Our circuit-board drilling machines carry their tools on flat carriers along a chain, and a transfer station must take each carrier off and hand it on.
For that station we need a pneumatic parallel gripper with two long arms.

1. Volume and price: 400 a year, at a making cost of about €260 each.
2. Carrier: a plate 120 mm wide and 4 mm thick with fully rounded long edges, 1 kg loaded. It is held level above the gripper by those edges, which run parallel to the gripper's length. Its centre of mass lies within 15 mm of the grip points.
3. Grip points: 65 mm ahead of the mounting face and 71.5 mm above its centre.
4. Travel: 5 mm for each jaw, in 0.1 s or less. Open, each side clears the carrier by 0.5 mm.
5. Force at 6 bar: 100 N at each jaw, with at least 70 N reaching the carrier.
6. Air: filtered, 2 to 8 bar, from our 5/2 valve through two 6 mm tubes on the right side.
7. If the air fails, the carrier may settle 2 mm but must not fall. No metal may touch its painted underside.
8. An unloaded arm may wander 0.5 mm at most along the gripper's length.
9. Mounting, seen from behind, from the face's centre (right, up): M4 screws at (12.5, −10) and (−12.5, 10); 4 mm dowels at (20, −10) and (−20, 10). The rear sits in a recess 56 × 34 mm, open on the right.
10. Whole unit, open: 190 wide, 110 long and 110 mm high at most, and 500 g.
11. Duty: 300,000 cycles a year for five years in fine glass dust, without regreasing.
12. Arms get knocked. They must be changeable on the machine without opening the body.
13. Position switches may be added later.

We are a small automation-parts maker with sheet-metal, turning, milling, grinding and assembly departments. Moulders, casters, extruders, heat treaters, platers and catalogue suppliers are within reach.

# The design

**1. What the long reach does to the force**

The carrier pushes back 71.5 mm above the jaws' line. At 8 bar I take 100 × 8/6 = 133 N there, a moment of 9.5 N·m on each jaw. That moment, more than the 1 kg load, settles the guide, the arms and their joint.

**2. Bore: 25 mm**

With an 8 mm rod, closing acts on π/4 × (25² − 8²) = 441 mm². At 6 bar that is 264 N, or 132 N for each jaw before friction. A 20 mm bore would give 79 N, below the 100 N asked. The 25 mm bore leaves 2.5 mm of wall above and below, 2 mm at its 26 mm mouth, in a body 50 × 30 mm, which fits the 56 × 34 mm recess.

**3. From piston to jaws: two bell cranks**

Slanted wedge slots could also turn the piston's motion outward. They slide under full load, though, and need hardened slanted faces ground in both jaws. The price aim favours two flat levers, identical and used either way up. Their equal 12 mm arms stand at a right angle, so jaw and piston travel alike. Over 5.3 mm they swing asin(2.65/12) = 13° each way. Their tips have 0.1 mm of play in the rod's groove and 0.1 mm in the jaw's notch, which saves grinding them to fit. It costs up to 0.2 mm of travel, so the piston moves 5.3 mm.

**4. A guide longer than half the body**

Two short jaws, each in its own half, would have 19.2 mm of guide when open. With friction of 0.15, the force left at the carrier is 132 / (1 + 2 × 0.15 × 71.5/19.2) = 62 N, which is too little. So each jaw gets a tail that passes beside the other's. The guide becomes 38.5 mm long closed and 33.2 mm open, and about 80 N remains. Each end of the guide then carries at most 133 × 71.5/33.2 = 286 N.

The jaws are case-hardened 16MnCr5, ground to run directly in a 14 × 14 mm channel in the hard-anodised head. Ball rails would run more freely, but two of them take a large share of the price and dislike glass dust. The channel has no wiper, so dust remains a risk.

**5. Arms that can be knocked and replaced**

Jaw and arm in one piece would need a steel block of about 88 × 84 × 14 mm, 0.8 kg, to leave less than 100 g. A knock would also scrap a ground jaw. Cost and service both point to a separate finger, laser-cut from 3 mm 42CrMo4 plate. It runs out, rises at 45° and then stands upright, 15 mm wide.

Its 8.9 mm tang lies between two ribs of the jaw, which take the gripping moment. Two M3 screws only hold it in. With the whole moment on the bare tang, the stress is 133 × 71.5 / (3 × 8.9²/6) = 240 MPa. At the edge of the inner screw hole I estimate 370 MPa, to be tested. Mild steel would yield there; quenched and tempered 42CrMo4 yields at about 900 MPa. Fatigue there over 1.5 million grips must still be worked out. With the jaws open, both screws lie outside the head.

**6. Holding a 4 mm edge, and catching it**

Each finger carries two case-hardened tips, 12 mm thick, with a 90° V, 3 mm deep to its rounded root. Its 7 mm mouth takes the 4 mm edge with 1.5 mm to spare above and below. The jaws grip about 1.5 mm before the end of their stroke, as drawn. Setting the tangs against their ribs uses about 0.7 mm of that.

Without air there is no grip. A spring would add length and take force from one direction, so I catch the carrier instead. A phenolic laminate pad lies under each edge, 0.5 mm below the carrier. Its flat top reaches 18.75 mm each way from the grip point, beyond the 15 mm allowed for the centre of mass. Open, the pads still reach about 14 mm under the carrier. Clips of stiffer glass-epoxy laminate hook each pad to its tips without screws or glue.

**7. Cylinder, seals and air**

- The aluminium piston carries a Z-profile seal and a magnet ring. Dovetailed slots in the block's sides take switches.
- An acetal cap closes the bore and guides the rod, so no separate bush is needed. O-rings seal the bore and the rod.
- Each M5 port feeds the bore through a 0.8 mm orifice, meant to hold the piston under 0.2 m/s. There is no cushion.
- Two swivelling elbows on the right take the 6 mm tubes. There are no cables.
- Four M3 × 40 screws clamp cover, head and cap to the block. Pressure on the 26 mm bore mouth at 8 bar is 425 N, or 106 N a screw. Tightened to 0.6 N·m, each clamps with about 1,000 N.

**8. Making 400 a year**

- Block, head and cover: milled from 6061-T6 bar and hard anodised. An extruded block would save cutting the slots, but a year's need is only 400 × 38 mm = 15 m of profile, too little for a die.
- Jaws, levers and tips: milled from 16MnCr5 and case-hardened. The jaws' guide faces and the levers' bores are then ground.
- Fingers: laser-cut; only the tang and holes are machined.
- Piston, rod and pin plugs: turned. The rod is stainless 420, hardened at its groove.
- Cap: milled from acetal. Pads and clips: milled from laminate sheet, with dust extraction.
- Bought: seals, magnet, pins, dowels, screws and elbows.

**9. Assembly**

1. Press the dowels into the block. Screw the rod into the piston with threadlocker, fit magnet and seal, and push it into the greased bore.
2. Fit the cap with its O-ring, then the rod seal over a sleeve that covers the rod's groove.
3. Set the head on the dowels and press in the two lower plugs.
4. Lower each lever into the head's slot and slide it into the rod's groove. Drop in the pivot pins and press in the upper plugs.
5. Build each hand: jaw, finger, tips, pad, clips. Tighten the finger screws with the tip pushed outward, so that the tang lies on both ribs.
6. Lay the right hand in the channel, then the left. Fit the cover, four screws and the elbows.

To change a finger, open the jaws, take out its two screws and slide it out sideways, with its tips and pad.

**10. Check against the brief**

- Volume: suits the processes chosen. Price: still to be costed against the €260; the flat levers, plain guide, laser-cut fingers and absence of tooling serve it.
- Carrier: 1 kg is 5 N a side. The 12 mm tips have their middles 15 mm apart. With the carrier's centre of mass 15 mm off, one tip sees 5/2 + 5 × 15/15 = 7.5 N, against 40 N of grip in a 45° flank. Met at 6 bar. At 2 bar a tip grips with only about 13 N before seal friction, so the hold there isn't assured; to be tested. Tips 4.5 mm thick would save about 40 g, but one would see 5/2 + 5 × 15/7.5 = 12.5 N, which leaves nothing for that friction.
- Grip points at 65 and 71.5 mm: met.
- Travel: 5.3 mm at the piston and at least 5.3 − 0.2 = 5.1 mm at a jaw. Met only if pin play and the length errors of bore, piston and cap together stay under 0.1 mm; those tolerances aren't set yet. A piston stroke of 5 mm would leave as little as 4.8 mm.
- Clearance when open: 1.1 mm a side as drawn, 0.8 mm after 0.2 mm of lever play and 0.06 mm of guide tilt. Met, until a knock shifts the tang.
- Time: 0.053 s at 100 mm/s; to be tested.
- Force: 132 N at the jaw and about 80 N at the carrier, before friction in levers and seals, which may bring the carrier's share down to about 70 N. That leaves no reserve, so both frictions need a sum as well as a test.
- Air: 6 mm tubes on the right, met. Leakage at 8 bar and movement at 2 bar: to be tested.
- Air failure: the carrier settles 0.5 mm onto laminate, plus what the clips bend. With the load 15 mm off centre, the pad tilts on the far tip's outer edge, 13.5 mm off centre, while the clip sits 4.1 mm off. That clip may carry 5 × (15 + 13.5)/(4.1 + 13.5) = 8 N. If that hangs at its hook, a phenolic clip would bend about 2 mm, which would exceed the limit. Glass-epoxy laminate is about three times as stiff, though it snaps in harder, so the carrier sinks about 0.5 + 2/3 × (15 + 13.5)/(4.1 + 13.5) = 1.6 mm; to be tested. Its flat underside ends at 58 mm; sinking 1.5 mm spreads the steel lips to 55.8 + 1.5 + 1.5 = 58.8 mm, so they miss it. The catch works only with the arms upward.
- Wander: 2 × 0.04 × 71.5/13.3 = 0.43 mm, with 13.3 mm of guide height between the chamfers. Met when new; 0.007 mm of wear would use up the rest.
- Mounting and recess: met, with a 50 × 30 mm body.
- Size, open: about 168 × 99 × 96 mm. Met. The rear elbow is drawn 5.5 mm behind the mounting face; turned upright, it stays 6 − 5 = 1 mm ahead.
- Mass: estimated at about 490 g, close to the limit; to be weighed.
- Life in dust: to be tested. The unwiped guide and the O-ring on the rod are the weak spots. Both need wipers, which aren't in the model yet.
- Arm change on the machine: met. An inward knock above roughly 40 N at the tip, an estimate, may shift the tang within its play. That would put the tip about 0.1 × 71.5/4.1 = 1.7 mm inward of its drawn place, more than the 1.1 mm of open clearance there. The seat needs a closer fit or a stop before release.
- Switches: met, with slots and magnet.

design.py (build123d, millimetres) builds the pieces and their assembly, and ends with product, the parts list, where each made piece names the folder of its shop programs. Its other words: bodies: what moves as one, the first standing still; joins: how the copies of a body hold; joints: a tree, each at 0 in the pose drawn; flexible: thin and springy; stops: copies that meet at the end of a range; loops: pins that close a linkage; order: each copy with the way it comes from, and how far; show: about six seconds of the product at work; stands: false if it is held, hung or bolted down; mounted: what a wall, door or bench holds; along: threaded on before the wire is fixed; part_of: the larger machine; in_place: wound, tied or threaded where it sits; yearly: how many are made in a year; spec: the ratings, loads, sizes and flows of such a product; drives: what moves each axis; tools: tool points with their payload. Part 1 of 2:

FILE: design.py
"""Double-acting pneumatic parallel gripper, 25 mm bore, with cranked fingers, V-tips and laminate pads."""

import math

from build123d import *


# Body. The pieces of the stack have z along the cylinder, and their -y is the marked face.
BODY_W = 50
BODY_T = 30
BODY_EDGE = 0.5
LEAD_IN = 0.3
PLAY = 0.05  # of running fits
ROOT_R = 0.5  # inside corners of hardened pieces
BLOCK_L = 38
CAP_T = 1.5
HEAD_L = 28.5
COVER_T = 4
HEAD_AT = BLOCK_L + CAP_T
COVER_AT = HEAD_AT + HEAD_L

# Cylinder block
BORE_D = 25  # H7
BORE_FLOOR = 4.5
BORE_LEAD, BORE_LEAD_ANGLE = 1, 30  # lead-in for the seals
MOUTH_D, MOUTH_FROM = 26, 23.5  # the bore is wider here, so that the piston's seal passes the front orifice untouched
STROKE = 5.3  # the levers' play takes up to 0.2 of it
SLOT_W = 10  # sensor slots
SLOT_DEPTH = 10
DOVETAIL_W = 12
DOVETAIL_ANGLE = 60
FLANGE_MID = (BODY_T + SLOT_W) / 4
PORT_AT = (6, 25)
PORT_D, PORT_DRILL, PORT_THREAD, PORT_DEPTH = 5, 4.2, 6, 13  # M5 x 0.8 air ports
ORIFICE_D, ORIFICE_DEPTH = 0.8, 19  # from each port into the bore; it holds the piston under 0.2 m/s
MOUNT_HOLES = [(s * 12.5, s * FLANGE_MID) for s in (1, -1)]
MOUNT_D, MOUNT_DRILL, MOUNT_THREAD, MOUNT_DEPTH, MOUNT_MOUTH = 4, 3.3, 8, 10, 5  # M4, to the machine
MOUNT_DOWELS = [(s * 20, s * FLANGE_MID) for s in (1, -1)]
MOUNT_DOWEL_D, MOUNT_DOWEL_DEPTH = 4, 8  # H7, for ISO 8734 pins
SCREWS = [(i * 19.5, j * 11) for i, j in ((1, 1), (-1, 1), (-1, -1), (1, -1))]
SCREW_D, SCREW_L, SCREW_CLEAR, SCREW_HEAD_D, SCREW_HEAD_H = 3, 40, 3.3, 6, 2.4
SCREW_DRILL, SCREW_THREAD, SCREW_DEPTH = 2.5, 8.8, 9.6  # flat-bottomed and cut with a bottoming tap, to keep a wall to the front port
DOWELS = [(s * 12, s * 11.5) for s in (1, -1)]
DOWEL_D, DOWEL_L, DOWEL_IN_BLOCK, DOWEL_HOLE_DEPTH = 3, 10, 5.5, 6
DOWEL_IN_HEAD = DOWEL_L - DOWEL_IN_BLOCK - CAP_T + 0.5
SLIP = 0.03  # reamer oversize where a piece comes off a dowel or turns on it
TIGHT = 0.02  # reamer undersize where a dowel is pressed in
REAM_SHORT = 0.6  # a blind hole is drilled this much deeper than it is reamed

# Bore cap and seals
SPIGOT_D, SPIGOT_L = MOUTH_D - 0.1, 7
CAP_RING = (23, 1.5)
CAP_GROOVE_D, CAP_GROOVE_W, CAP_GROOVE_AT = 23.6, 2, 3.5
ROD_RING = (8, 2)
ROD_GLAND_D, ROD_GLAND_DEPTH = 11.3, 2.5
CAP_HOLE_D = 3.4

# Piston, from its rear boss
PISTON_D = BORE_D - 0.15
PISTON_L = BLOCK_L - SPIGOT_L - BORE_FLOOR - STROKE
PISTON_HUB_D, PISTON_BOSS_L, PISTON_BODY_L = 12, 3, 12
SEAL_GROOVE_D, SEAL_GROOVE_W, SEAL_GROOVE_AT = 18, 2.45, 6.4  # the standard groove of a 25 mm Z-profile pneumatic seal
SEAL_W, SEAL_WEB, SEAL_SQUEEZE = 2.25, 0.8, 0.25  # squeezed this much on the groove and in the bore
MAGNET_OD, MAGNET_ID, MAGNET_W, MAGNET_AT = 24.4, 18, 3, 11.5
MAGNET_GROOVE_W, MAGNET_GAP = 3.2, 0.5
ROD_SEAT_DEPTH = 3
PISTON_DRILL, PISTON_THREAD, PISTON_DRILL_DEPTH = 4.2, 12.5, 14

# Levers
PIVOT_X, PIVOT_AT = 15, 47
PIN_D, PIN_L = 4, 24
PIN_PLAY, PIN_FLOAT = 0.02, 0.2  # a slip fit in the head, between two plugs
LEVER_ARM, LEVER_T, LEVER_HUB_R = 12, 5, 4
LEVER_SEAT = 4.1  # width of the rod's groove and of the jaw's notch
LEVER_TIP_R, LEVER_NECK, LEVER_NOSE = 2, 2.8, 0.6
LEVER_NECK_R, LEVER_CROTCH_R = 1.6, 3
LEVER_SWING = math.degrees(math.asin(STROKE / 2 / LEVER_ARM))  # each way from the middle
LEVER_REACH = LEVER_ARM * math.cos(math.radians(LEVER_SWING))

# Rod, from its shoulder
ROD_BORE = 8
ROD_D = ROD_BORE - PLAY
ROD_AT = BORE_FLOOR + PISTON_L - ROD_SEAT_DEPTH
ROD_THREAD_D, ROD_PITCH, ROD_THREAD_L = 5, 0.8, 8
ROD_RELIEF_D, ROD_RELIEF_W = 3.8, 1.6
ROD_GROOVE_AT = PIVOT_AT - STROKE / 2 - ROD_AT
ROD_NECK_D, ROD_COLLAR = 3.6, 2.35
ROD_L = ROD_GROOVE_AT + LEVER_SEAT / 2 + ROD_COLLAR
ROD_CHAMFER = 0.5
ROD_SLOT_W, ROD_SLOT_DEPTH = 1.5, 1  # for a screwdriver

# Head and cover. The jaws' guide is one channel in the head, shut by the cover's tongue.
JAW_H, JAW_T, JAW_AT = 14, 14, 53
JAW_PLAY_H, JAW_PLAY_T = 0.03, 0.04  # the jaws are ground to the anodised channel
RIM_W, RIM_DEPTH, RIM_R = 1.5, 0.5, 3  # the sunk border round each end of the channel
LEVER_ROOM, LEVER_ROOM_L = LEVER_T + 0.2, 46.2  # one slot for both levers
HUB_SEAT_AT = PIVOT_AT - LEVER_HUB_R - 0.1  # its floor holds each hub to its pin's hole at assembly
TIP_ROOM_L, TIP_ROOM_AT = 18, 42.05  # deeper round the rod
ROD_WAY_D = 8.2
PLUG_D, PLUG_L, PLUG_TIGHT = 4.5, (BODY_T - PIN_L) / 2 - PIN_FLOAT, 0.08
PLUG_DRILL = 4.2  # ahead of the seat's reamer
PLUG_HEAD_L, PLUG_BARBS, PLUG_ROOT_D, PLUG_GROOVE_W, PLUG_LAND = 0.8, 2, 4.2, 0.5, 0.2
PLUG_PITCH = (PLUG_L - PLUG_HEAD_L) / PLUG_BARBS
TONGUE_W, TONGUE_H = JAW_H - 0.1, COVER_AT - JAW_AT - JAW_T
NOTCH_W, NOTCH_DEPTH = 7, 1.6  # for the screw heads

# Jaw, closed, from the cylinder's axis and the guide's floor: x outward, z up
JAW_HALF, JAW_NEAR, JAW_FAR = (JAW_H - JAW_PLAY_H) / 2, JAW_PLAY_T / 2, JAW_T - JAW_PLAY_T / 2
JAW_GROUND_TO, JAW_END, JAW_STEP, JAW_EDGE = 30, 33, 0.4, 0.5  # the end stands back from the ground faces
JAW_SHOULDER, JAW_NOSE, JAW_HEEL, JAW_TAIL = 15, 6.5, -3, -14
JAW_SPLIT, JAW_GAP, JAW_CORNER_R = 7.5, 0.2, 3.2  # the two tails lie side by side and don't touch
JAW_SADDLE, JAW_PRONG, JAW_ROOT_R = 2.5, 2.8, 1  # each tail ends in a prong that passes over the other jaw's saddle
JAW_RELIEF, JAW_RELIEF_FROM, JAW_RELIEF_TO = 1.3, 0.5, 3  # room for the rod's collar
JAW_NOTCH_X = PIVOT_X - STROKE / 2
JAW_NOTCH_TOP, JAW_NOTCH_THROAT, JAW_NOTCH_FLARE, JAW_NOTCH_R = 8.4, 5, 26, 1.6
JAW_NOTCH_FLOOR = -LEVER_ROOM / 2 - ROOT_R

# The finger's seat in the jaw: a tang between two ribs takes the gripping moment, and two screws hold it in.
# Their heads seat flat and don't centre the tang, so it is clamped where it lies on both ribs.
SEAT_DEPTH, SEAT_RIB_TO = 3.5, 26.5
SEAT_W, SEAT_FROM, SEAT_LEDGE_TO, SEAT_R = 9, 16.5, 31, 1.6
SEAT_BEARS_TO, SEAT_FALL = 29, 0.1  # the ledge falls away from here, so that the tang doesn't bear on its free end
SEAT_PLAY, SEAT_GAP = 0.1, 0.2  # across the tang and at its ends
TANG_W, TANG_R, TANG_LEAD = SEAT_W - SEAT_PLAY, 1, 1.5
TANG_SHOULDER_R = 4  # on the edge that the grip stretches
TANG_SHOULDER, TANG_HEEL = SEAT_RIB_TO + SEAT_GAP, SEAT_LEDGE_TO + TANG_R + SEAT_GAP
FINGER_SCREWS = [(23.2, 0), (30, 1)]  # both lie outside the head when the jaws are open
FINGER_SCREW_D, FINGER_SCREW_L, FINGER_SCREW_HEAD_D, FINGER_SCREW_HEAD_H = 3, 6, 5.7, 1.65  # ISO 7380, class 10.9
FINGER_SCREW_CLEAR, FINGER_SCREW_DRILL, FINGER_SCREW_THREAD, FINGER_SCREW_DEPTH = 3.4, 2.5, 7, 8
FINGER_SINK_D, FINGER_SINK_FLOOR = 6, 1.5  # counterbores that let the heads pass under the cover

# Finger, from the cylinder's axis: x outward, y up
FINGER_T, FINGER_W = 3, 15
FINGER_X, FINGER_TOP = 67, 77
FINGER_AT = JAW_AT + JAW_T - SEAT_DEPTH + FINGER_T / 2
FINGER_SLOPE = 45
FINGER_CRANK_IN, FINGER_CRANK_OUT = 33, 39  # where the upper and lower edges start to rise
FINGER_R_IN, FINGER_R_OUT, FINGER_NOSE = 5, 18, 1.5

# V-tips, from the middle of the finger's top edge
TIP_T, TIP_H, TIP_REACH, TIP_R = 12, 10, 11.2, 1.5
TIP_V_AT, TIP_V_DEPTH, TIP_V_ANGLE, TIP_V_R, TIP_TOOTH_R = 5.5, 3.5, 90, 1.1, 1.3
TIP_BEVEL, TIP_BEVEL_H, TIP_CHAMFER = 30, 3.2, 0.3
TIP_PINS = [(s * 3.5, -2.5) for s in (1, -1)]
TIP_PIN_D, TIP_PIN_L, TIP_PIN_WALL, TIP_PIN_SLOT = 2.5, 10, 0.5, 0.3  # ISO 8752 spring pins
TIP_SCREW = (0, -6.7)
TIP_SCREW_D, TIP_SCREW_L, TIP_SCREW_CLEAR, TIP_SCREW_DRILL = 2.5, 16, 2.7, 2.05
TIP_SCREW_THREAD = 5  # the back tip is drilled clear beyond it
TIP_HEAD_D, TIP_HEAD_H = 4.8, 2.5

# Pad, from the middle of its underside, and its clips
PAD_L, PAD_W, PAD_T, PAD_X = 57.5, 39, 6, 58
PAD_END_W, PAD_WAIST, PAD_R, PAD_SIDE_R = 29, 21, 3, 10
PAD_BEVEL_L, PAD_END_T = 10, 3.3
PAD_FIT, PAD_SLOT_R = 0.15, 1.1
PAD_STEP = 2.5  # the inner edge is cut back for the clips' hooks
PAD_ARCH, PAD_ARCH_W = 2, 9  # the tips' pocket bulges before their V
PAD_FLOOR = 1.5  # of that pocket; the clips hold it against the tips
CLIP_T, CLIP_GAP = 5, FINGER_T + 0.2
CLIP_BACK, CLIP_TOP, CLIP_LOW = 4, 3.5, 2.5
CLIP_TOP_L, CLIP_LOW_L = 12.5, 39
CLIP_R, CLIP_EDGE_R, CLIP_PLAY = 1.1, 0.8, 0.1  # play at the hook
CLIP_PINCH, CLIP_EASE = 0.1, 0.2  # the short arm is tight on the tip at its nose and clear at its root, which springs the hook up
CLIP_BARB, CLIP_NOSE, CLIP_RAMP = 0.8, 0.3, 20  # the hook's height, how far its nose lies under the pad, and its lead-in's angle
PAD_AT = FINGER_TOP - TIP_H - PAD_FLOOR - CLIP_LOW

# Push-in elbow M5 for 6 mm tube, from its seat
ELBOW_TUBE, ELBOW_ORIFICE, ELBOW_THREAD_L = 6, 2.5, 4
ELBOW_SEAT_D, ELBOW_SEAT_H, ELBOW_HEX, ELBOW_HEX_H = 8, 1.5, 9, 5.5
ELBOW_D, ELBOW_NECK_D, ELBOW_SLEEVE_TOP, ELBOW_AXIS = 10, 8.6, 16, 21.5
ELBOW_LEG_FROM, ELBOW_LEG_TO, ELBOW_REACH = 5.5, 14.7, 16.6
ELBOW_COLLAR_D, ELBOW_COLLAR_T, ELBOW_COLLET_D, ELBOW_COLLET_L = 9.4, 1.2, 7.4, 6
ELBOW_STEM_D, ELBOW_STEM_L, ELBOW_BARB_D = 5, 6, 8.4
ELBOW_LEAN = (-26, 44)  # from upright toward the head

COAT = 0.03  # hard anodising; half of it grows outward, so a bore or channel is cut this much wider

UP = (Align.CENTER, Align.CENTER, Align.MIN)
DOWN = (Align.CENTER, Align.CENTER, Align.MAX)


def rounded(corners):
    """A face through corners (x, y) or (x, y, radius)."""
    with BuildSketch(mode=Mode.PRIVATE) as sketch:
        Polygon(*[c[:2] for c in corners], align=None)
        for x, y, radius in (c for c in corners if len(c) > 2):
            fillet(sketch.vertices().sort_by_distance((x, y, 0))[0], radius)
    face = sketch.sketch.face()
    return face if face.normal_at().Z > 0 else -face


def turned(profile):
    """A half section (radius, z) to revolve about z."""
    return Plane.XZ * rounded(profile)


def drilling(d, depth, thread=None, mouth=None, pointed=True):
    """A blind hole down from z = 0; thread: (diameter, depth); mouth: the countersink's diameter."""
    top = (thread[0] if thread else d) / 2
    rim = mouth / 2 if mouth else top + LEAD_IN
    step = [(top, -thread[1]), (d / 2, -thread[1])] if thread else []
    with BuildPart(mode=Mode.PRIVATE) as hole:
        revolve(turned([(0, 0), (rim, 0), (top, top - rim), *step, (d / 2, -depth), (0, -depth - (0.3 * d if pointed else 0))]), Axis.Z)
    return hole.part


def reaming(d, depth):
    return drilling(round(d - 0.2, 1), depth + REAM_SHORT, (d, depth))


def body_outline():
    with BuildSketch(mode=Mode.PRIVATE) as sketch:
        Rectangle(BODY_W, BODY_T)
        chamfer(sketch.vertices(), BODY_EDGE)
    return sketch.sketch.face()


def make_cylinder_block():
    floor = BODY_W / 2 - SLOT_DEPTH
    flare = (DOVETAIL_W - SLOT_W) / 2 * math.tan(math.radians(DOVETAIL_ANGLE))
    slot = [(floor, DOVETAIL_W / 2), (floor + flare, SLOT_W / 2), (BODY_W / 2, SLOT_W / 2)]
    taper = math.tan(math.radians(BORE_LEAD_ANGLE))
    bore = [(0, BORE_FLOOR), (BORE_D / 2, BORE_FLOOR), (BORE_D / 2, MOUTH_FROM - (MOUTH_D - BORE_D) / 2 / taper), (MOUTH_D / 2, MOUTH_FROM),
            (MOUTH_D / 2, BLOCK_L - BORE_LEAD), (MOUTH_D / 2 + BORE_LEAD * taper, BLOCK_L), (0, BLOCK_L)]
    with BuildPart() as block:
        extrude(body_outline(), BLOCK_L)
        with BuildSketch():
            with PolarLocations(0, 2):
                add(rounded(slot + [(x, -y) for x, y in reversed(slot)]))
        extrude(amount=BLOCK_L, mode=Mode.SUBTRACT)
        revolve(turned(bore), Axis.Z, mode=Mode.SUBTRACT)
        with Locations(*[(x, y, BLOCK_L) for x, y in SCREWS]):
            add(drilling(SCREW_DRILL, SCREW_DEPTH, (SCREW_D, SCREW_THREAD), pointed=False), mode=Mode.SUBTRACT)
        with Locations(*[(x, y, BLOCK_L) for x, y in DOWELS]):
            add(reaming(DOWEL_D - TIGHT, DOWEL_HOLE_DEPTH), mode=Mode.SUBTRACT)
        with Locations(*[Location((x, y, 0), (180, 0, 0)) for x, y in MOUNT_HOLES]):
            add(drilling(MOUNT_DRILL, MOUNT_DEPTH, (MOUNT_D, MOUNT_THREAD), MOUNT_MOUTH), mode=Mode.SUBTRACT)
        with Locations(*[Location((x, y, 0), (180, 0, 0)) for x, y in MOUNT_DOWELS]):
            add(reaming(MOUNT_DOWEL_D, MOUNT_DOWEL_DEPTH), mode=Mode.SUBTRACT)
        with Locations(*[Location((BODY_W / 2, -FLANGE_MID, z), (0, 90, 0)) for z in PORT_AT]):
            add(drilling(PORT_DRILL, PORT_DEPTH, (PORT_D, PORT_THREAD)), mode=Mode.SUBTRACT)
            add(drilling(ORIFICE_D, ORIFICE_DEPTH), mode=Mode.SUBTRACT)
    return block.part


def make_bore_cap():
    """The flange is the red layer; the spigot shuts the bore and guides the rod."""
    r, low, high = SPIGOT_D / 2, -CAP_GROOVE_AT - CAP_GROOVE_W / 2, -CAP_GROOVE_AT + CAP_GROOVE_W / 2
    spigot = [(0, -SPIGOT_L), (r - LEAD_IN, -SPIGOT_L), (r, LEAD_IN - SPIGOT_L), (r, low), (CAP_GROOVE_D / 2, low), (CAP_GROOVE_D / 2, high), (r, high), (r, 0), (0, 0)]
    with BuildPart() as cap:
        extrude(body_outline(), CAP_T)
        revolve(turned(spigot), Axis.Z)
        with Locations((0, 0, CAP_T)):
            CounterBoreHole(ROD_BORE / 2, ROD_GLAND_D / 2, ROD_GLAND_DEPTH)
        with Locations(*SCREWS, *DOWELS):
            Hole(CAP_HOLE_D / 2)
        mouths = cap.edges().filter_by(GeomType.CIRCLE)
        chamfer([mouths.group_by(Axis.Z)[0].sort_by(SortBy.RADIUS)[0], mouths.group_by(Axis.Z)[-1].sort_by(SortBy.RADIUS)[-1]], LEAD_IN)
    return cap.part


def rim_ends():
    """The centres of the border's two round ends."""
    y = JAW_H / 2 + RIM_W - math.sqrt(RIM_R**2 - (RIM_R - RIM_DEPTH) ** 2)
    return [(BODY_W / 2 - RIM_DEPTH + RIM_R, s * y) for s in (1, -1)]


def make_head():
    """The jaws run on its hard-anodised cheeks; its joint face shuts the rod seal's recess."""
    with BuildPart() as head:
        extrude(body_outline(), HEAD_L)
        with Locations((0, 0, JAW_AT - HEAD_AT)):
            Box(BODY_W, JAW_H, HEAD_L, align=UP, mode=Mode.SUBTRACT)
        with BuildSketch(Plane.XY.offset(JAW_AT - HEAD_AT - RIM_W)):
            x, y = rim_ends()[0]
            with PolarLocations(x, 2):
                SlotCenterToCenter(2 * y, 2 * RIM_R, rotation=90)
        extrude(amount=HEAD_L, mode=Mode.SUBTRACT)
        lead = [(JAW_H / 2 + LEAD_IN, HEAD_L), (JAW_H / 2, HEAD_L - LEAD_IN)]
        extrude(Plane.YZ * rounded(lead + [(-y, z) for y, z in reversed(lead)]), BODY_W, both=True, mode=Mode.SUBTRACT)
        for length, floor in ((LEVER_ROOM_L, HUB_SEAT_AT), (TIP_ROOM_L, TIP_ROOM_AT)):
            with BuildSketch(Plane.XY.offset(floor - HEAD_AT)):
                SlotOverall(length, LEVER_ROOM)
            extrude(amount=HEAD_L, mode=Mode.SUBTRACT)
        with Locations(Rot(X=180)):
            CounterSinkHole(ROD_WAY_D / 2, ROD_WAY_D / 2 + LEAD_IN, counter_sink_angle=90)
        with Locations(*SCREWS):
            Hole(SCREW_CLEAR / 2)
        with Locations(*[Location((x, y, 0), (180, 0, 0)) for x, y in DOWELS]):
            add(reaming(DOWEL_D + SLIP, DOWEL_IN_HEAD), mode=Mode.SUBTRACT)
        with Locations(*[Location((i * PIVOT_X, j * BODY_T / 2, PIVOT_AT - HEAD_AT), (-90 * j, 0, 0)) for i in (1, -1) for j in (1, -1)]):
            Hole((PIN_D + PIN_PLAY) / 2, BODY_T / 2)
            add(drilling(PLUG_DRILL, PLUG_L + REAM_SHORT, (PLUG_D, PLUG_L), PLUG_D + 0.2), mode=Mode.SUBTRACT)  # the plug's seat, H7; its cone leads the pin in
    return head.part


def make_cover():
    """Its tongue enters the channel and is the jaws' fourth guide face."""
    with BuildPart() as cover:
        extrude(body_outline(), COVER_T)
        chamfer(cover.edges().group_by(Axis.Z)[-1], LEAD_IN)
        Box(BODY_W, TONGUE_W, TONGUE_H, align=DOWN)
        chamfer(cover.edges().group_by(Axis.Z)[0].filter_by(Axis.X), LEAD_IN)
        with BuildSketch(Plane.XY.offset(COVER_T)):
            with Locations(*[(x, y + math.copysign(NOTCH_W / 2, y)) for x, y in SCREWS]):
                SlotCenterToCenter(NOTCH_W, NOTCH_W, rotation=90)
        extrude(amount=-NOTCH_DEPTH, mode=Mode.SUBTRACT)
        with Locations(*SCREWS):
            Hole(SCREW_CLEAR / 2)
    return cover.part


def make_pin_plug():
    """A flush head, and barbs that bite in its seat."""
    r, root = (PLUG_D + PLUG_TIGHT) / 2, PLUG_ROOT_D / 2
    barb = [(root, 0), (root, PLUG_GROOVE_W), (r, PLUG_GROOVE_W), (r, PLUG_GROOVE_W + PLUG_LAND)]
    barbs = [(x, -PLUG_HEAD_L - k * PLUG_PITCH - z) for k in range(PLUG_BARBS) for x, z in barb]
    with BuildPart() as plug:
        revolve(turned([(0, 0), (r, 0), (r, -PLUG_HEAD_L), *barbs, (root, -PLUG_L), (0, -PLUG_L)]), Axis.Z)
    return plug.part


def make_piston():
    r, hub, front = PISTON_D / 2, PISTON_HUB_D / 2, PISTON_BOSS_L + PISTON_BODY_L
    c = LEAD_IN
    outside = [(0, 0), (hub - c, 0), (hub, c), (hub, PISTON_BOSS_L), (r - c, PISTON_BOSS_L), (r, PISTON_BOSS_L + c),
               (r, front - c), (r - c, front), (hub, front), (hub, PISTON_L - c), (hub - c, PISTON_L), (0, PISTON_L)]
    with BuildPart() as piston:
        revolve(turned(outside), Axis.Z)
        for d, w, z in ((SEAL_GROOVE_D, SEAL_GROOVE_W, SEAL_GROOVE_AT), (MAGNET_ID, MAGNET_GROOVE_W, MAGNET_AT)):
            revolve(turned([(d / 2, z - w / 2), (r, z - w / 2), (r, z + w / 2), (d / 2, z + w / 2)]), Axis.Z, mode=Mode.SUBTRACT)
        with Locations((0, 0, PISTON_L)):
            add(drilling(PISTON_DRILL, PISTON_DRILL_DEPTH, (ROD_THREAD_D, PISTON_THREAD)), mode=Mode.SUBTRACT)
            CounterSinkHole(ROD_BORE / 2, ROD_BORE / 2 + c, ROD_SEAT_DEPTH, 90)
    return piston.part


def make_rod():
    r, t, c = ROD_D / 2, ROD_THREAD_D / 2, ROD_CHAMFER
    low, high = ROD_GROOVE_AT - LEVER_SEAT / 2, ROD_GROOVE_AT + LEVER_SEAT / 2
    profile = [(0, -ROD_THREAD_L), (t - c, -ROD_THREAD_L), (t, c - ROD_THREAD_L), (t, -ROD_RELIEF_W), (ROD_RELIEF_D / 2, -ROD_RELIEF_W), (ROD_RELIEF_D / 2, 0),
               (r - LEAD_IN, 0), (r, LEAD_IN), (r, low), (ROD_NECK_D / 2, low, ROOT_R), (ROD_NECK_D / 2, high, ROOT_R), (r, high),
               (r, ROD_L - c), (r - c, ROD_L), (0, ROD_L)]
    with BuildPart() as rod:
        revolve(turned(profile), Axis.Z)
        with Locations((0, 0, ROD_L)):
            Box(ROD_BORE, ROD_SLOT_W, ROD_SLOT_DEPTH, align=DOWN, mode=Mode.SUBTRACT)
    return rod.part


def lever_outline():
    """About the pivot, at mid stroke: the rod's arm along -x, the jaw's along +y."""
    neck = LEVER_ARM - math.sqrt(LEVER_TIP_R**2 - (LEVER_NECK / 2) ** 2)
    turn = math.atan2(LEVER_NECK / 2, neck) + math.acos(LEVER_HUB_R / math.hypot(neck, LEVER_NECK / 2))
    root = (LEVER_HUB_R * math.cos(turn), LEVER_HUB_R * math.sin(turn))
    with BuildSketch(mode=Mode.PRIVATE) as sketch:
        Circle(LEVER_HUB_R)
        with PolarLocations(0, 2, 90, 180):
            Polygon((root[0], -root[1]), (neck, -LEVER_NECK / 2), (neck, LEVER_NECK / 2), root, align=None)
        with PolarLocations(LEVER_ARM, 2, 90, 180):
            Circle(LEVER_TIP_R)
        for x, y in ((-neck, LEVER_NECK / 2), (-neck, -LEVER_NECK / 2), (LEVER_NECK / 2, neck), (-LEVER_NECK / 2, neck)):
            fillet(sketch.vertices().sort_by_distance((x, y, 0))[0], LEVER_NECK_R)
        fillet(sketch.vertices().sort_by_distance((-LEVER_HUB_R, LEVER_HUB_R, 0))[0], LEVER_CROTCH_R)
        with Locations((-LEVER_ARM - LEVER_NOSE, 0)):
            Rectangle(LEVER_ARM, LEVER_ARM, align=(Align.MAX, Align.CENTER), mode=Mode.SUBTRACT)
    return sketch.sketch.face()


def make_lever():
    with BuildPart() as lever:
        extrude(lever_outline(), LEVER_T / 2, both=True)
        with Locations((0, 0, LEVER_T / 2)):
            CounterSinkHole((PIN_D + SLIP) / 2, PIN_D / 2 + LEAD_IN, counter_sink_angle=90)
        with Locations(Location((0, 0, -LEVER_T / 2), (180, 0, 0))):
            CounterSinkHole((PIN_D + SLIP) / 2, PIN_D / 2 + LEAD_IN, counter_sink_angle=90)
    return lever.part


def jaw_notch():
    """The lever's seat, flared to clear its arm and to lead it in."""
    mouth = LEVER_SEAT / 2 + (JAW_NOTCH_THROAT + 1) * math.tan(math.radians(JAW_NOTCH_FLARE))
    half = [(mouth, -1), (LEVER_SEAT / 2, JAW_NOTCH_THROAT), (LEVER_SEAT / 2, JAW_NOTCH_TOP, JAW_NOTCH_R)]
    return [(JAW_NOTCH_X + c[0], *c[1:]) for c in half] + [(JAW_NOTCH_X - c[0], *c[1:]) for c in reversed(half)]


def jaw_outline(near_tail, stock=0):
    """Seen from above, with stock on its two guide faces."""
    near, far, nose = JAW_NEAR - stock, JAW_FAR + stock, JAW_NEAR + JAW_STEP
    end = [(JAW_GROUND_TO, near), (JAW_GROUND_TO, nose), (JAW_END - JAW_EDGE, nose), (JAW_END, nose + JAW_EDGE), (JAW_END, far)]
    if near_tail:
        side = JAW_SPLIT - JAW_GAP / 2
        return rounded([(JAW_TAIL, JAW_RELIEF), (JAW_RELIEF_FROM, JAW_RELIEF, JAW_CORNER_R), (JAW_RELIEF_TO, near), *end,
                        (JAW_NOSE, far), (JAW_NOSE, side, JAW_CORNER_R), (JAW_TAIL, side)])
    side = JAW_SPLIT + JAW_GAP / 2
    return rounded([(JAW_TAIL, side), (JAW_NOSE, side, JAW_CORNER_R), (JAW_NOSE, near), *end, (JAW_TAIL, far)])


def jaw_side():
    """Seen along the cylinder: the end, the saddle, and the tail with its prong."""
    top, c, rise = JAW_HALF, LEAD_IN, JAW_NOSE - JAW_CORNER_R
    end = [(JAW_GROUND_TO, top), (JAW_GROUND_TO, top - JAW_STEP), (JAW_END - JAW_EDGE, top - JAW_STEP), (JAW_END, top - JAW_STEP - JAW_EDGE)]
    return rounded([*[(x, -z) for x, z in end], *reversed(end), (JAW_SHOULDER, top), (JAW_SHOULDER, JAW_SADDLE, JAW_ROOT_R), (rise, JAW_SADDLE, JAW_ROOT_R), (rise, top),
                    (JAW_TAIL + c, top), (JAW_TAIL, top - c), (JAW_TAIL, JAW_PRONG), (JAW_HEEL, JAW_PRONG, JAW_ROOT_R), (JAW_HEEL, c - top), (JAW_HEEL + c, -top)])


def jaw_seat():
    """Round the upper rib, the tang's pocket and the ledge below it."""
    out = JAW_H / 2 + 3
    return [(SEAT_RIB_TO, out), (SEAT_RIB_TO, SEAT_W / 2, TANG_SHOULDER_R + SEAT_GAP), (SEAT_FROM, SEAT_W / 2, SEAT_R), (SEAT_FROM, -SEAT_W / 2, SEAT_R),
            (SEAT_BEARS_TO, -SEAT_W / 2), (SEAT_LEDGE_TO, -SEAT_W / 2 - SEAT_FALL), (SEAT_LEDGE_TO, -out)]


def jaw(near_tail, mirrored):
    """The grip presses its end on the lower cheek and its tail on the upper one, 33.2 to 38.5 apart."""
    floor, lead = JAW_T - SEAT_DEPTH, [(JAW_NEAR, JAW_HALF - LEAD_IN), (JAW_NEAR + LEAD_IN, JAW_HALF), (JAW_NEAR, JAW_HALF)]
    with BuildPart() as block:
        extrude(jaw_outline(near_tail), JAW_H, both=True)
        extrude(Plane.XZ * jaw_side(), 2 * JAW_T, both=True, mode=Mode.INTERSECT)
        for s in (1, -1):
            extrude(Plane.YZ * rounded([(y, s * z) for y, z in lead]), JAW_END, mode=Mode.SUBTRACT)
        with BuildPart(mode=Mode.SUBTRACT) as notch:
            extrude(Pos(Z=JAW_NOTCH_FLOOR) * rounded(jaw_notch()), JAW_H)
            fillet(notch.edges().group_by(Axis.Z)[0], ROOT_R)
        with BuildPart(mode=Mode.SUBTRACT) as seat:
            extrude(Plane.XZ.offset(-floor) * rounded([*jaw_seat(), (JAW_END + 1, -JAW_H), (JAW_END + 1, JAW_H)]), -JAW_T)
            fillet(seat.edges().group_by(Axis.Y)[0], ROOT_R)
        with Locations(*[Location((x, floor, z), (-90, 0, 0)) for x, z in FINGER_SCREWS]):
            add(drilling(FINGER_SCREW_DRILL, FINGER_SCREW_DEPTH, (FINGER_SCREW_D, FINGER_SCREW_THREAD)), mode=Mode.SUBTRACT)
        if mirrored:
            mirror(about=Plane.YZ, mode=Mode.REPLACE)
    return block.part


def make_right_jaw():
    return jaw(near_tail=True, mirrored=False)


def make_left_jaw():
    return jaw(near_tail=False, mirrored=True)


def finger_root(stock=0):
    """From the shoulder round the tang to the lower edge, with stock on the tang's flanks and shoulders."""
    half, end, nose = TANG_W / 2 + stock, SEAT_FROM + SEAT_GAP, TANG_W / 2 - TANG_LEAD
    shoulder, heel = TANG_SHOULDER - stock, TANG_HEEL - stock
    return [(shoulder, JAW_H / 2 + 2), (shoulder, half, TANG_SHOULDER_R), (end + half - nose, half), (end, nose),
            (end, -nose), (end + half - nose, -half), (heel, -half, TANG_R), (heel, -JAW_H / 2 - 1)]


def finger_outline(stock=0):
    inner, outer, rise = FINGER_X - FINGER_W / 2, FINGER_X + FINGER_W / 2, math.tan(math.radians(FINGER_SLOPE))
    with BuildSketch(mode=Mode.PRIVATE) as sketch:
        add(rounded([(JAW_SHOULDER, -JAW_H / 2), (FINGER_CRANK_OUT, -JAW_H / 2, FINGER_R_OUT), (outer, (outer - FINGER_CRANK_OUT) * rise - JAW_H / 2, FINGER_R_OUT),
                     (outer, FINGER_TOP, TIP_R), (inner + FINGER_NOSE, FINGER_TOP), (inner, FINGER_TOP - FINGER_NOSE),
                     (inner, (inner - FINGER_CRANK_IN) * rise + JAW_H / 2, FINGER_R_IN), (FINGER_CRANK_IN, JAW_H / 2, FINGER_R_IN), (JAW_SHOULDER, JAW_H / 2)]))
        add(rounded([*finger_root(stock), (0, -JAW_H), (0, JAW_H)]), mode=Mode.SUBTRACT)
    return sketch.sketch.face()


def finger(mirrored):
    """Its counterbores are on +z, which faces away from the cylinder."""
    with BuildPart() as plate:
        extrude(finger_outline(), FINGER_T / 2, both=True)
        tang = [e for e in plate.edges().group_by(Axis.Z)[0] if e.center().X < TANG_HEEL + 0.1 and abs(e.center().Y) < JAW_H / 2 - 0.1]
        chamfer(tang, ROOT_R)  # it clears the seat's round corners
        with Locations(*[(x, y, FINGER_T / 2) for x, y in FINGER_SCREWS]):
            CounterBoreHole(FINGER_SCREW_CLEAR / 2, FINGER_SINK_D / 2, FINGER_T - FINGER_SINK_FLOOR)
        with Locations((FINGER_X, FINGER_TOP)):
            with Locations(*[(x, y, FINGER_T / 2) for x, y in TIP_PINS]):
                CounterSinkHole(TIP_PIN_D / 2, TIP_PIN_D / 2 + LEAD_IN, counter_sink_angle=90)
            with Locations(TIP_SCREW):
                Hole(TIP_SCREW_CLEAR / 2)
        if mirrored:
            mirror(about=Plane.YZ, mode=Mode.REPLACE)
    return plate.part


def make_right_finger():
    return finger(mirrored=True)


def make_left_finger():
    return finger(mirrored=False)


def tip_outline():
    half = TIP_V_DEPTH * math.tan(math.radians(TIP_V_ANGLE / 2))
    return rounded([(FINGER_W / 2, 0, TIP_R), (-TIP_REACH, 0, TIP_TOOTH_R), (-TIP_REACH, half - TIP_V_AT), (TIP_V_DEPTH - TIP_REACH, -TIP_V_AT, TIP_V_R),
                    (-TIP_REACH, -half - TIP_V_AT), (-TIP_REACH, -TIP_H), (FINGER_W / 2, -TIP_H, TIP_R)])


def tip(tapped, mirrored):
    """It lies on the finger with z = 0. Its notch is one V; the bevels of a pair make another, across the first."""
    bevel = [(-TIP_REACH, 0), (TIP_BEVEL_H * math.tan(math.radians(TIP_BEVEL)) - TIP_REACH, 0), (-TIP_REACH, TIP_BEVEL_H)]
    corner = [(-TIP_REACH, TIP_T), (-TIP_REACH, TIP_T - TIP_CHAMFER), (TIP_CHAMFER - TIP_REACH, TIP_T)]
    with BuildPart() as block:
        extrude(tip_outline(), TIP_T)
        extrude(Plane.XZ * rounded(bevel), TIP_H, mode=Mode.SUBTRACT)
        extrude(Plane.XZ * rounded(corner), TIP_H, mode=Mode.SUBTRACT)
        with Locations(*[Location((x, y, 0), (180, 0, 0)) for x, y in TIP_PINS]):
            CounterSinkHole(TIP_PIN_D / 2, TIP_PIN_D / 2 + LEAD_IN, counter_sink_angle=90)
        with Locations((*TIP_SCREW, TIP_T)):
            if tapped:
                CounterBoreHole(TIP_SCREW_D / 2, TIP_SCREW_CLEAR / 2, TIP_T - TIP_SCREW_THREAD)
            else:
                CounterBoreHole(TIP_SCREW_CLEAR / 2, TIP_HEAD_D / 2, TIP_HEAD_H)
        if mirrored:
            mirror(about=Plane.YZ, mode=Mode.REPLACE)
    return block.part


def make_right_front_tip():
    return tip(tapped=False, mirrored=False)


def make_left_front_tip():
    return tip(tapped=False, mirrored=True)


def make_right_back_tip():
    return tip(tapped=True, mirrored=True)


def make_left_back_tip():
    return tip(tapped=True, mirrored=False)


def pad_outline():
    quarter = [(PAD_W / 2, PAD_WAIST / 2, PAD_SIDE_R), (PAD_END_W / 2, PAD_L / 2, PAD_R)]
    half = quarter + [(-x, y, r) for x, y, r in reversed(quarter)]
    return rounded(half + [(-x, -y, r) for x, y, r in half])


def both_sides(half):
    return half + [(c[0], -c[1], *c[2:]) for c in reversed(half)]


def pad_pocket():
    """Open to the outer edge, for the tips; their teeth bear beside the arch."""
    start, side = FINGER_X - PAD_X - TIP_REACH - PAD_FIT, FINGER_T / 2 + TIP_T + PAD_FIT
    return both_sides([(PAD_W / 2 + 2, side), (start, side, PAD_SLOT_R), (start, PAD_ARCH_W / 2), (start - PAD_ARCH, PAD_ARCH_W / 4, PAD_ARCH_W / 3)])


def pad_slot():
    """Right through, for the finger and the clips' backs."""
    start, back = FINGER_X - PAD_X - FINGER_W / 2 - PAD_SLOT_R, FINGER_X - PAD_X + FINGER_W / 2 - CLIP_R - PAD_FIT
    shank, clips = FINGER_T / 2 + PAD_FIT, CLIP_GAP / 2 + CLIP_T + PAD_FIT
    return both_sides([(PAD_W / 2 + 2, clips), (back, clips, PAD_SLOT_R), (back, shank), (start, shank, PAD_SLOT_R)])


def pad_step():
    y = CLIP_GAP / 2 + CLIP_T + PAD_SLOT_R
    return both_sides([(-PAD_W / 2 - 2, -y), (PAD_STEP - PAD_W / 2, -y, PAD_SLOT_R)])


def make_pad():
    bevel = [(PAD_L / 2 - PAD_BEVEL_L, PAD_T), (PAD_L / 2, PAD_END_T), (PAD_L / 2, PAD_T)]
    with BuildPart() as pad:
        extrude(pad_outline(), PAD_T)
        for side in (1, -1):
            extrude(Plane.YZ * rounded([(side * y, z) for y, z in bevel]), PAD_W, both=True, mode=Mode.SUBTRACT)
        extrude(Pos(Z=CLIP_LOW + PAD_FLOOR) * rounded(pad_pocket()), PAD_T, mode=Mode.SUBTRACT)
        extrude(rounded(pad_slot()), PAD_T, mode=Mode.SUBTRACT)
        extrude(rounded(pad_step()), PAD_T, mode=Mode.SUBTRACT)
        with GridLocations(0, CLIP_GAP + CLIP_T, 1, 2):
            Box(2 * PAD_W, CLIP_T + 2 * PAD_FIT, CLIP_LOW, align=UP, mode=Mode.SUBTRACT)  # grooves for the clips
    return pad.part


def clip_outline():
    """From the inner corner under the pad's floor. A relief before the hook keeps its catch face square."""
    top, hook = PAD_FLOOR + TIP_H, PAD_X - PAD_W / 2 + PAD_STEP - FINGER_X - FINGER_W / 2 - CLIP_PLAY
    ramp = (CLIP_BARB + CLIP_NOSE) / math.tan(math.radians(CLIP_RAMP))
    return rounded([(0, 0, CLIP_R), (hook + 4 * CLIP_R, 0), (hook + 3 * CLIP_R, -CLIP_R, 2 * CLIP_R), (hook, -CLIP_R, CLIP_R), (hook, CLIP_BARB),
                    (ramp - CLIP_LOW_L, CLIP_BARB), (-CLIP_LOW_L, -CLIP_NOSE, CLIP_EDGE_R), (-CLIP_LOW_L, -CLIP_LOW, CLIP_EDGE_R), (CLIP_BACK, -CLIP_LOW, CLIP_EDGE_R),
                    (CLIP_BACK, top + CLIP_TOP, CLIP_EDGE_R), (-CLIP_TOP_L, top + CLIP_TOP, CLIP_EDGE_R), (-CLIP_TOP_L, top - CLIP_PINCH, CLIP_EDGE_R),
                    (0, top + CLIP_EASE, CLIP_R)])


def make_pad_clip():
    """It holds the pad against a tip, and its hook snaps up behind the pad's inner edge. Pressed down, the hook lets go."""
    with BuildPart() as clip:
        extrude(clip_outline(), CLIP_T / 2, both=True)
    return clip.part


# Bought parts

def make_o_ring(bore, cord):
    with BuildPart() as ring:
        Torus((bore + cord) / 2, cord / 2)
    return ring.part


def make_piston_seal():
    """Two rounded beads on a Z-shaped web, which springs lightly against the bore."""
    inner, outer, w, bead = SEAL_GROOVE_D / 2 - SEAL_SQUEEZE, BORE_D / 2 + SEAL_SQUEEZE, SEAL_W / 2, 1.2
    half = [(inner, -w, 0.4), (inner, w, 0.4), (inner + bead + SEAL_WEB, w), (outer - bead, SEAL_WEB - w), (outer - bead, w)]
    with BuildPart() as seal:
        revolve(turned(half + [(inner + outer - c[0], -c[1], *c[2:]) for c in half]), Axis.Z)
    return seal.part


def make_magnet():
    with BuildPart() as magnet:
        Cylinder(MAGNET_OD / 2, MAGNET_W)
        Hole(MAGNET_ID / 2)
        Box(MAGNET_OD, MAGNET_GAP, MAGNET_W, align=(Align.MIN, Align.CENTER, Align.CENTER), mode=Mode.SUBTRACT)
    return magnet.part


def make_dowel(d, length):
    with BuildPart() as dowel:
        Cylinder(d / 2, length, align=UP)
        chamfer(dowel.edges().filter_by(GeomType.CIRCLE), d / 10)
    return dowel.part


def make_tip_pin():
    with BuildPart() as pin:
        Cylinder(TIP_PIN_D / 2, TIP_PIN_L, align=UP)
        chamfer(pin.edges().filter_by(GeomType.CIRCLE), TIP_PIN_WALL / 2)
        Hole(TIP_PIN_D / 2 - TIP_PIN_WALL)
        Box(TIP_PIN_D, TIP_PIN_SLOT, TIP_PIN_L, align=(Align.MIN, Align.CENTER, Align.MIN), mode=Mode.SUBTRACT)
    return pin.part


def shank(d, length):
    return [(0, -length), (0.38 * d, -length), (d / 2, 0.12 * d - length), (d / 2, 0)]


def make_body_screw():
    with BuildPart() as screw:
        revolve(turned([*shank(SCREW_D, SCREW_L), (SCREW_HEAD_D / 2, 0), (SCREW_HEAD_D / 2, 0.7 * SCREW_HEAD_H, 0.8),
                        (SCREW_HEAD_D / 4, SCREW_HEAD_H, 3), (0, SCREW_HEAD_H)]), Axis.Z)
        for plane in (Plane.XZ, Plane.YZ):
            extrude(plane * rounded([(-1.6, SCREW_HEAD_H), (-0.5, 0.7), (0.5, 0.7), (1.6, SCREW_HEAD_H)]), 0.35, both=True, mode=Mode.SUBTRACT)
    return screw.part


def make_tip_screw():
    with BuildPart() as screw:
        revolve(turned([*shank(TIP_SCREW_D, TIP_SCREW_L), (2.25, 0), (2.25, TIP_HEAD_H, 0.25), (0, TIP_HEAD_H)]), Axis.Z)
        with BuildSketch(Plane.XY.offset(TIP_HEAD_H)):
            RegularPolygon(1, 6, major_radius=False)
        extrude(amount=-1.3, mode=Mode.SUBTRACT)
    return screw.part


def make_finger_screw():
    r, top = FINGER_SCREW_HEAD_D / 2, FINGER_SCREW_HEAD_H
    with BuildPart() as screw:
        revolve(turned([*shank(FINGER_SCREW_D, FINGER_SCREW_L), (r, 0), (r, 0.3), (0.8 * r, 0.75 * top, 2.5), (0.45 * r, top), (0, top)]), Axis.Z)
        with BuildSketch(Plane.XY.offset(top)):
            RegularPolygon(1, 6, major_radius=False)
        extrude(amount=-1.05, mode=Mode.SUBTRACT)
    return screw.part


def make_elbow_stud():
    top, r = ELBOW_SEAT_H + ELBOW_HEX_H, ELBOW_HEX / 2
    with BuildPart() as stud:
        with BuildSketch(Plane.XY.offset(ELBOW_SEAT_H)):
            RegularPolygon(r, 6, major_radius=False)
        extrude(amount=ELBOW_HEX_H)
        revolve(turned([(0, ELBOW_SEAT_H), (r - 0.2, ELBOW_SEAT_H), (r + 1, ELBOW_SEAT_H + 0.7), (r + 1, top - 0.7), (r - 0.2, top), (0, top)]), Axis.Z, mode=Mode.INTERSECT)
        Cylinder(ELBOW_SEAT_D / 2, ELBOW_SEAT_H, align=UP)
        Cylinder(ELBOW_STEM_D / 2, top + ELBOW_STEM_L, align=UP)
        Cylinder(PORT_D / 2, ELBOW_THREAD_L, align=DOWN)
        chamfer(stud.faces().sort_by(Axis.Z)[0].edges(), 0.5)
        Hole(ELBOW_ORIFICE / 2)
    return stud.part


def make_elbow_body():
    """It swivels on the stud; the tube goes in from +x."""
    r, neck, foot = ELBOW_D / 2, ELBOW_NECK_D / 2, ELBOW_SEAT_H + ELBOW_HEX_H
    leg = Plane((0, 0, ELBOW_AXIS), (0, 0, 1), (1, 0, 0))
    with BuildPart() as body:
        revolve(turned([(0, foot), (r, foot, 0.4), (r, ELBOW_SLEEVE_TOP), (neck, ELBOW_SLEEVE_TOP + 1), (neck, ELBOW_AXIS), (0, ELBOW_AXIS)]), Axis.Z)
        with Locations((0, 0, ELBOW_AXIS)):
            Sphere(neck)
        revolve(leg * turned([(0, 0), (neck, 0), (neck, ELBOW_LEG_FROM - 1), (r, ELBOW_LEG_FROM), (r, ELBOW_LEG_TO, 0.4), (0, ELBOW_LEG_TO)]), Axis(leg.origin, leg.z_dir))
        Cylinder(ELBOW_STEM_D / 2, foot + ELBOW_STEM_L, align=UP, mode=Mode.SUBTRACT)
        Cylinder(ELBOW_ORIFICE / 2, ELBOW_AXIS + 1, align=UP, mode=Mode.SUBTRACT)
        with Locations(leg.offset(ELBOW_LEG_TO)):
            CounterBoreHole(ELBOW_TUBE / 2, ELBOW_COLLET_D / 2, ELBOW_COLLET_L, ELBOW_LEG_TO - 2)
            Cylinder(ELBOW_ORIFICE / 2 - 0.1, ELBOW_LEG_TO, align=DOWN, mode=Mode.SUBTRACT)
        with Locations(leg.offset(ELBOW_REACH - ELBOW_COLLET_L + 1)):
            Cylinder(ELBOW_BARB_D / 2, 2, align=DOWN, mode=Mode.SUBTRACT)
    return body.part


def make_elbow_collar():
    with BuildPart() as collar:
        with Locations(Location((ELBOW_REACH, 0, ELBOW_AXIS), (0, 90, 0))):
            Cylinder(ELBOW_COLLAR_D / 2, ELBOW_COLLAR_T, align=DOWN)
            chamfer(collar.edges().filter_by(GeomType.CIRCLE), LEAD_IN)
            Cylinder(ELBOW_COLLET_D / 2, ELBOW_COLLET_L, align=DOWN)
            with Locations((0, 0, -ELBOW_COLLET_L)):
                Cylinder(ELBOW_BARB_D / 2, 1, align=UP)
            Hole(ELBOW_TUBE / 2)
    return collar.part


AXIS_Z = BODY_T / 2
HANDS = (("Right", 1), ("Left", -1))


def stack(along, x=0, y=0):
    """A place on the cylinder, measured from the rear face."""
    return Location((x, along, AXIS_Z - y), (-90, 0, 0))


def either(side, along, x=0):
    """Right and left levers are one piece, turned about the cylinder's axis."""
    return Location((side * x, along, AXIS_Z), (0, 90 - 90 * side, 0))


def upright(side, x, up, along=0):
    """A place in a finger's plane; the left pad and clips are the right ones turned round."""
    return Location((side * x, FINGER_AT + along, AXIS_Z + up), (90, 90 - 90 * side, 0))


def on_finger(x=0, up=0, along=0):
    """A place in the fingers' plane, with z away from the cylinder."""
    return Location((x, FINGER_AT + along, AXIS_Z + up), (90, 180, 0))


def on_tip(side, spot, along):
    return Location((side * (FINGER_X + spot[0]), FINGER_AT + along, AXIS_Z + FINGER_TOP + spot[1]), (90, 0, 0))


def port(k):
    return Location(Plane((BODY_W / 2, PORT_AT[k], AXIS_Z + FLANGE_MID), (0, 0, 1), (1, 0, 0))) * Rot(Z=-ELBOW_LEAN[k])

if __name__ == "__main__":
    lever, pad, clip, plug = make_lever(), make_pad(), make_pad_clip(), make_pin_plug()
    pin, dowel, tip_pin = make_dowel(PIN_D, PIN_L), make_dowel(DOWEL_D, DOWEL_L), make_tip_pin()
    body_screw, finger_screw, tip_screw = make_body_screw(), make_finger_screw(), make_tip_screw()
    stud, elbow, collar = make_elbow_stud(), make_elbow_body(), make_elbow_collar()
    sides = (1, -1)
    assembly = Compound(children=[
        stack(0) * make_cylinder_block(),  # Cylinder block-1
        stack(BLOCK_L) * make_bore_cap(),  # Bore cap-1
        stack(BLOCK_L - CAP_GROOVE_AT) * make_o_ring(*CAP_RING),  # Cap seal-1
        stack(HEAD_AT - ROD_GLAND_DEPTH / 2) * make_o_ring(*ROD_RING),  # Rod seal-1
        *[stack(BLOCK_L - DOWEL_IN_BLOCK, x, y) * dowel for x, y in DOWELS],  # Body dowel
        stack(HEAD_AT) * make_head(),  # Head-1
        *[Pos(s * PIVOT_X, PIVOT_AT, PLUG_L + PIN_FLOAT) * pin for s in sides],  # Pivot pin
        *[either(face, PIVOT_AT) * Pos(face * s * PIVOT_X, 0, BODY_T / 2) * plug for face in sides for s in sides],  # Pin plug
        stack(COVER_AT) * make_cover(),  # Cover-1
        *[stack(COVER_AT + COVER_T - NOTCH_DEPTH, x, y) * body_screw for x, y in SCREWS],  # Body screw
        *[port(k) * stud for k in (0, 1)],  # Elbow stud
        *[port(k) * elbow for k in (0, 1)],  # Elbow body
        *[port(k) * collar for k in (0, 1)],  # Elbow collar
        stack(BORE_FLOOR) * make_piston(),  # Piston-1
        stack(BORE_FLOOR + SEAL_GROOVE_AT) * make_piston_seal(),  # Piston seal-1
        stack(BORE_FLOOR + MAGNET_AT) * make_magnet(),  # Magnet-1
        stack(ROD_AT) * make_rod(),  # Rod-1
        *[either(s, PIVOT_AT, PIVOT_X) * Rot(Z=LEVER_SWING) * lever for s in sides],  # Lever
        Pos(0, JAW_AT, AXIS_Z) * make_right_jaw(),  # Right jaw-1
        Pos(0, JAW_AT, AXIS_Z) * make_left_jaw(),  # Left jaw-1
        on_finger() * make_right_finger(),  # Right finger-1
        on_finger() * make_left_finger(),  # Left finger-1
        *[on_finger(s * x, up, FINGER_SINK_FLOOR - FINGER_T / 2) * finger_screw for s in sides for x, up in FINGER_SCREWS],  # Finger screw
        on_tip(1, (0, 0), -FINGER_T / 2) * make_right_front_tip(),  # Right front tip-1
        on_tip(-1, (0, 0), -FINGER_T / 2) * make_left_front_tip(),  # Left front tip-1
        on_tip(1, (0, 0), FINGER_T / 2) * Rot(Y=180) * make_right_back_tip(),  # Right back tip-1
        on_tip(-1, (0, 0), FINGER_T / 2) * Rot(Y=180) * make_left_back_tip(),  # Left back tip-1
        *[on_tip(s, spot, TIP_PIN_L / 2) * tip_pin for s in sides for spot in TIP_PINS],  # Tip pin
        *[on_tip(s, TIP_SCREW, TIP_HEAD_H - TIP_T - FINGER_T / 2) * tip_screw for s in sides],  # Tip screw
        *[upright(s, PAD_X, PAD_AT) * Rot(X=-90) * pad for s in sides],  # Pad
        *[upright(s, FINGER_X + FINGER_W / 2, PAD_AT + CLIP_LOW, k * (CLIP_GAP + CLIP_T) / 2) * clip for s in sides for k in (-1, 1)],  # Pad clip
    ])


def made(name, material, finish):
    return {name: {"folder": name.lower().replace(" ", "_"), "material": material, "finish": finish}}


def hand(name, k):
    """The copies that move with jaw k."""
    return [*[f"{name} {piece}-1" for piece in ("jaw", "finger", "front tip", "back tip")], f"Tip screw-{k}", f"Pad-{k}",
            *[f"{piece}-{2 * k - i}" for piece in ("Finger screw", "Tip pin", "Pad clip") for i in (1, 0)]]


def hand_joins(name, k):
    return [*[[f"Tip pin-{2 * k - i}", f"{name} {piece}-1", "press"] for i in (1, 0) for piece in ("finger", "front tip", "back tip")],
            *[[f"Pad clip-{2 * k - i}", f"Pad-{k}", "snap"] for i in (1, 0)]]


def hand_steps(name, k, side):
    return [{"put": [f"{name} jaw-1"]},
            {"put": [f"{name} finger-1"], "from": [0, 1, 0], "travel": 10},  # with the jaws open it also slides out sideways, for a change
            {"put": [f"Finger screw-{2 * k - i}" for i in (1, 0)], "from": [0, 1, 0], "travel": 12},  # 1.2 N m, with threadlocker and the tip pushed outward
            {"put": [f"Tip pin-{2 * k - i}" for i in (1, 0)], "from": [0, 1, 0], "travel": 12},
            {"put": [f"{name} back tip-1"], "from": [0, 1, 0], "travel": 10},
            {"put": [f"{name} front tip-1"], "from": [0, -1, 0], "travel": 10},
            {"put": [f"Tip screw-{k}"], "from": [0, -1, 0], "travel": 20},  # 0.6 N m, with threadlocker
            {"put": [f"Pad-{k}"], "from": [-side, 0, 0], "travel": 25},
            {"put": [f"Pad clip-{2 * k - i}" for i in (1, 0)], "from": [side, 0, 0], "travel": 45}]


ANODISED, RED, STEEL = "#4f4745 anodised aluminium", "#d8383c plastic", "#75675f blackened steel"
LAMINATE = "phenolic laminate"
ELBOW = "push-in elbow M5, 6 mm tube, swivelling, slim, 10 bar"
WORKING_BAR, MOST_BAR = 6, 8
CLOSING_AREA = math.pi / 4 * (BORE_D**2 - ROD_BORE**2)
GRIP = 100
GRIP_AT = (FINGER_X - TIP_REACH + TIP_V_DEPTH, FINGER_AT, AXIS_Z + FINGER_TOP - TIP_V_AT)

# Supply: air at 2 to 8 bar from the machine's 5/2 valve; the rear port opens the jaws and the front port closes them.
# The grip is lost with the air. Bore, seals, levers and guides are greased.
# There is no electric part; the magnet is for switches that the user may clamp in the side slots.
product = {
    "name": "Pneumatic parallel gripper with cranked fingers",
    "yearly": 400,
    "pieces": {
        **made("Cylinder block", "aluminium 6061-T6", ANODISED),
        **made("Head", "aluminium 6061-T6", ANODISED),
        **made("Bore cap", "acetal (POM)", RED),
        **made("Pin plug", "acetal (POM)", RED),
        **made("Cover", "aluminium 6061-T6", "#4a403d anodised aluminium"),
        "Piston": {"folder": "piston", "material": "aluminium 6061-T6", "finish": "anodised aluminium",
                   "threads": [{"male": False, "d": ROD_THREAD_D, "pitch": ROD_PITCH, "from": [0, 0, PISTON_L - ROD_SEAT_DEPTH], "to": [0, 0, PISTON_L - PISTON_THREAD]}]},
        "Rod": {"folder": "rod", "material": "stainless steel 420", "finish": "stainless steel",
                "threads": [{"male": True, "d": ROD_THREAD_D, "pitch": ROD_PITCH, "from": [0, 0, -ROD_RELIEF_W], "to": [0, 0, -ROD_THREAD_L]}]},
        **made("Lever", "case-hardening steel 16MnCr5", "steel"),
        **made("Right jaw", "case-hardening steel 16MnCr5", STEEL),
        **made("Left jaw", "case-hardening steel 16MnCr5", STEEL),
        **made("Right finger", "alloy steel 42CrMo4", STEEL),
        **made("Left finger", "alloy steel 42CrMo4", STEEL),
        **made("Right front tip", "case-hardening steel 16MnCr5", "blackened steel"),
        **made("Right back tip", "case-hardening steel 16MnCr5", "blackened steel"),
        **made("Left front tip", "case-hardening steel 16MnCr5", "blackened steel"),
        **made("Left back tip", "case-hardening steel 16MnCr5", "blackened steel"),
        **made("Pad", LAMINATE, "#bfd8b6 plastic"),
        **made("Pad clip", "glass-epoxy laminate", "#d9d8b0 plastic"),
        "Piston seal": {"bought": f"pneumatic piston seal, double-acting Z profile, {BORE_D} x {SEAL_GROOVE_D} x {SEAL_W}, 12 bar", "material": "rubber NBR", "finish": "black rubber", "grams": 0.6},
        "Cap seal": {"bought": "ORING {}x{}".format(*CAP_RING), "material": "rubber NBR"},
        "Rod seal": {"bought": "ORING {}x{}".format(*ROD_RING), "material": "rubber NBR"},
        "Magnet": {"bought": f"piston magnet, split ring of rubber-bonded ferrite, {MAGNET_OD} x {MAGNET_ID} x {MAGNET_W}", "finish": "dark brown rubber", "grams": 2.3,
                   "material": "rubber NBR"},  # nitrile filled with ferrite
        "Pivot pin": {"bought": f"hardened dowel pin {PIN_D} m6 x {PIN_L}, steel, ISO 8734", "material": "hardened steel, 60 HRC", "finish": "ground steel", "grams": 2.4},
        "Body dowel": {"bought": f"hardened dowel pin {DOWEL_D} m6 x {DOWEL_L}, steel, ISO 8734", "material": "hardened steel, 60 HRC", "finish": "ground steel", "grams": 0.55},
        "Tip pin": {"bought": f"slotted spring pin ISO 8752 {TIP_PIN_D} x {TIP_PIN_L}, heavy duty, 4.38 kN", "material": "spring steel", "finish": "oiled spring steel",
                    "grams": 0.23, "flexible": True},
        "Body screw": {"bought": f"pan head screw DIN 7985 M{SCREW_D} x {SCREW_L}, cross recess, 8.8", "material": "steel", "finish": "zinc steel", "grams": 2.1,
                       "threads": [{"male": True, "d": SCREW_D, "pitch": 0.5, "from": [0, 0, 0], "to": [0, 0, -SCREW_L]}]},
        "Finger screw": {"bought": f"ISO7380 M{FINGER_SCREW_D}x{FINGER_SCREW_L}", "finish": "blackened steel"},
        "Tip screw": {"bought": f"ISO4762 M{TIP_SCREW_D}x{TIP_SCREW_L}", "finish": "zinc steel"},
        "Elbow stud": {"bought": ELBOW, "material": "brass", "finish": "nickel", "grams": 4.5,
                       "threads": [{"male": True, "d": PORT_D, "pitch": 0.8, "from": [0, 0, 0], "to": [0, 0, -ELBOW_THREAD_L]}]},
        "Elbow body": {"bought": ELBOW, "material": "pbt", "finish": "#333034 plastic", "grams": 2.4},
        "Elbow collar": {"bought": ELBOW, "material": "pom", "finish": "#333034 plastic", "grams": 0.2},
    },
    "bodies": {
        "body": ["Cylinder block-1"],
        "piston": ["Piston-1", "Rod-1", "Piston seal-1", "Magnet-1"],
        "right lever": ["Lever-1"], "left lever": ["Lever-2"],
        "right jaw": hand("Right", 1), "left jaw": hand("Left", 2),
    },
    "joins": [
        *[[f"Body dowel-{k}", "Cylinder block-1", "press"] for k in (1, 2)],
        *[[f"Pin plug-{k}", "Head-1", "press"] for k in (1, 2, 3, 4)],
        ["Rod-1", "Piston-1", "glue"],  # threadlocker, on the thread and in the seat
        *hand_joins("Right", 1), *hand_joins("Left", 2),
    ],
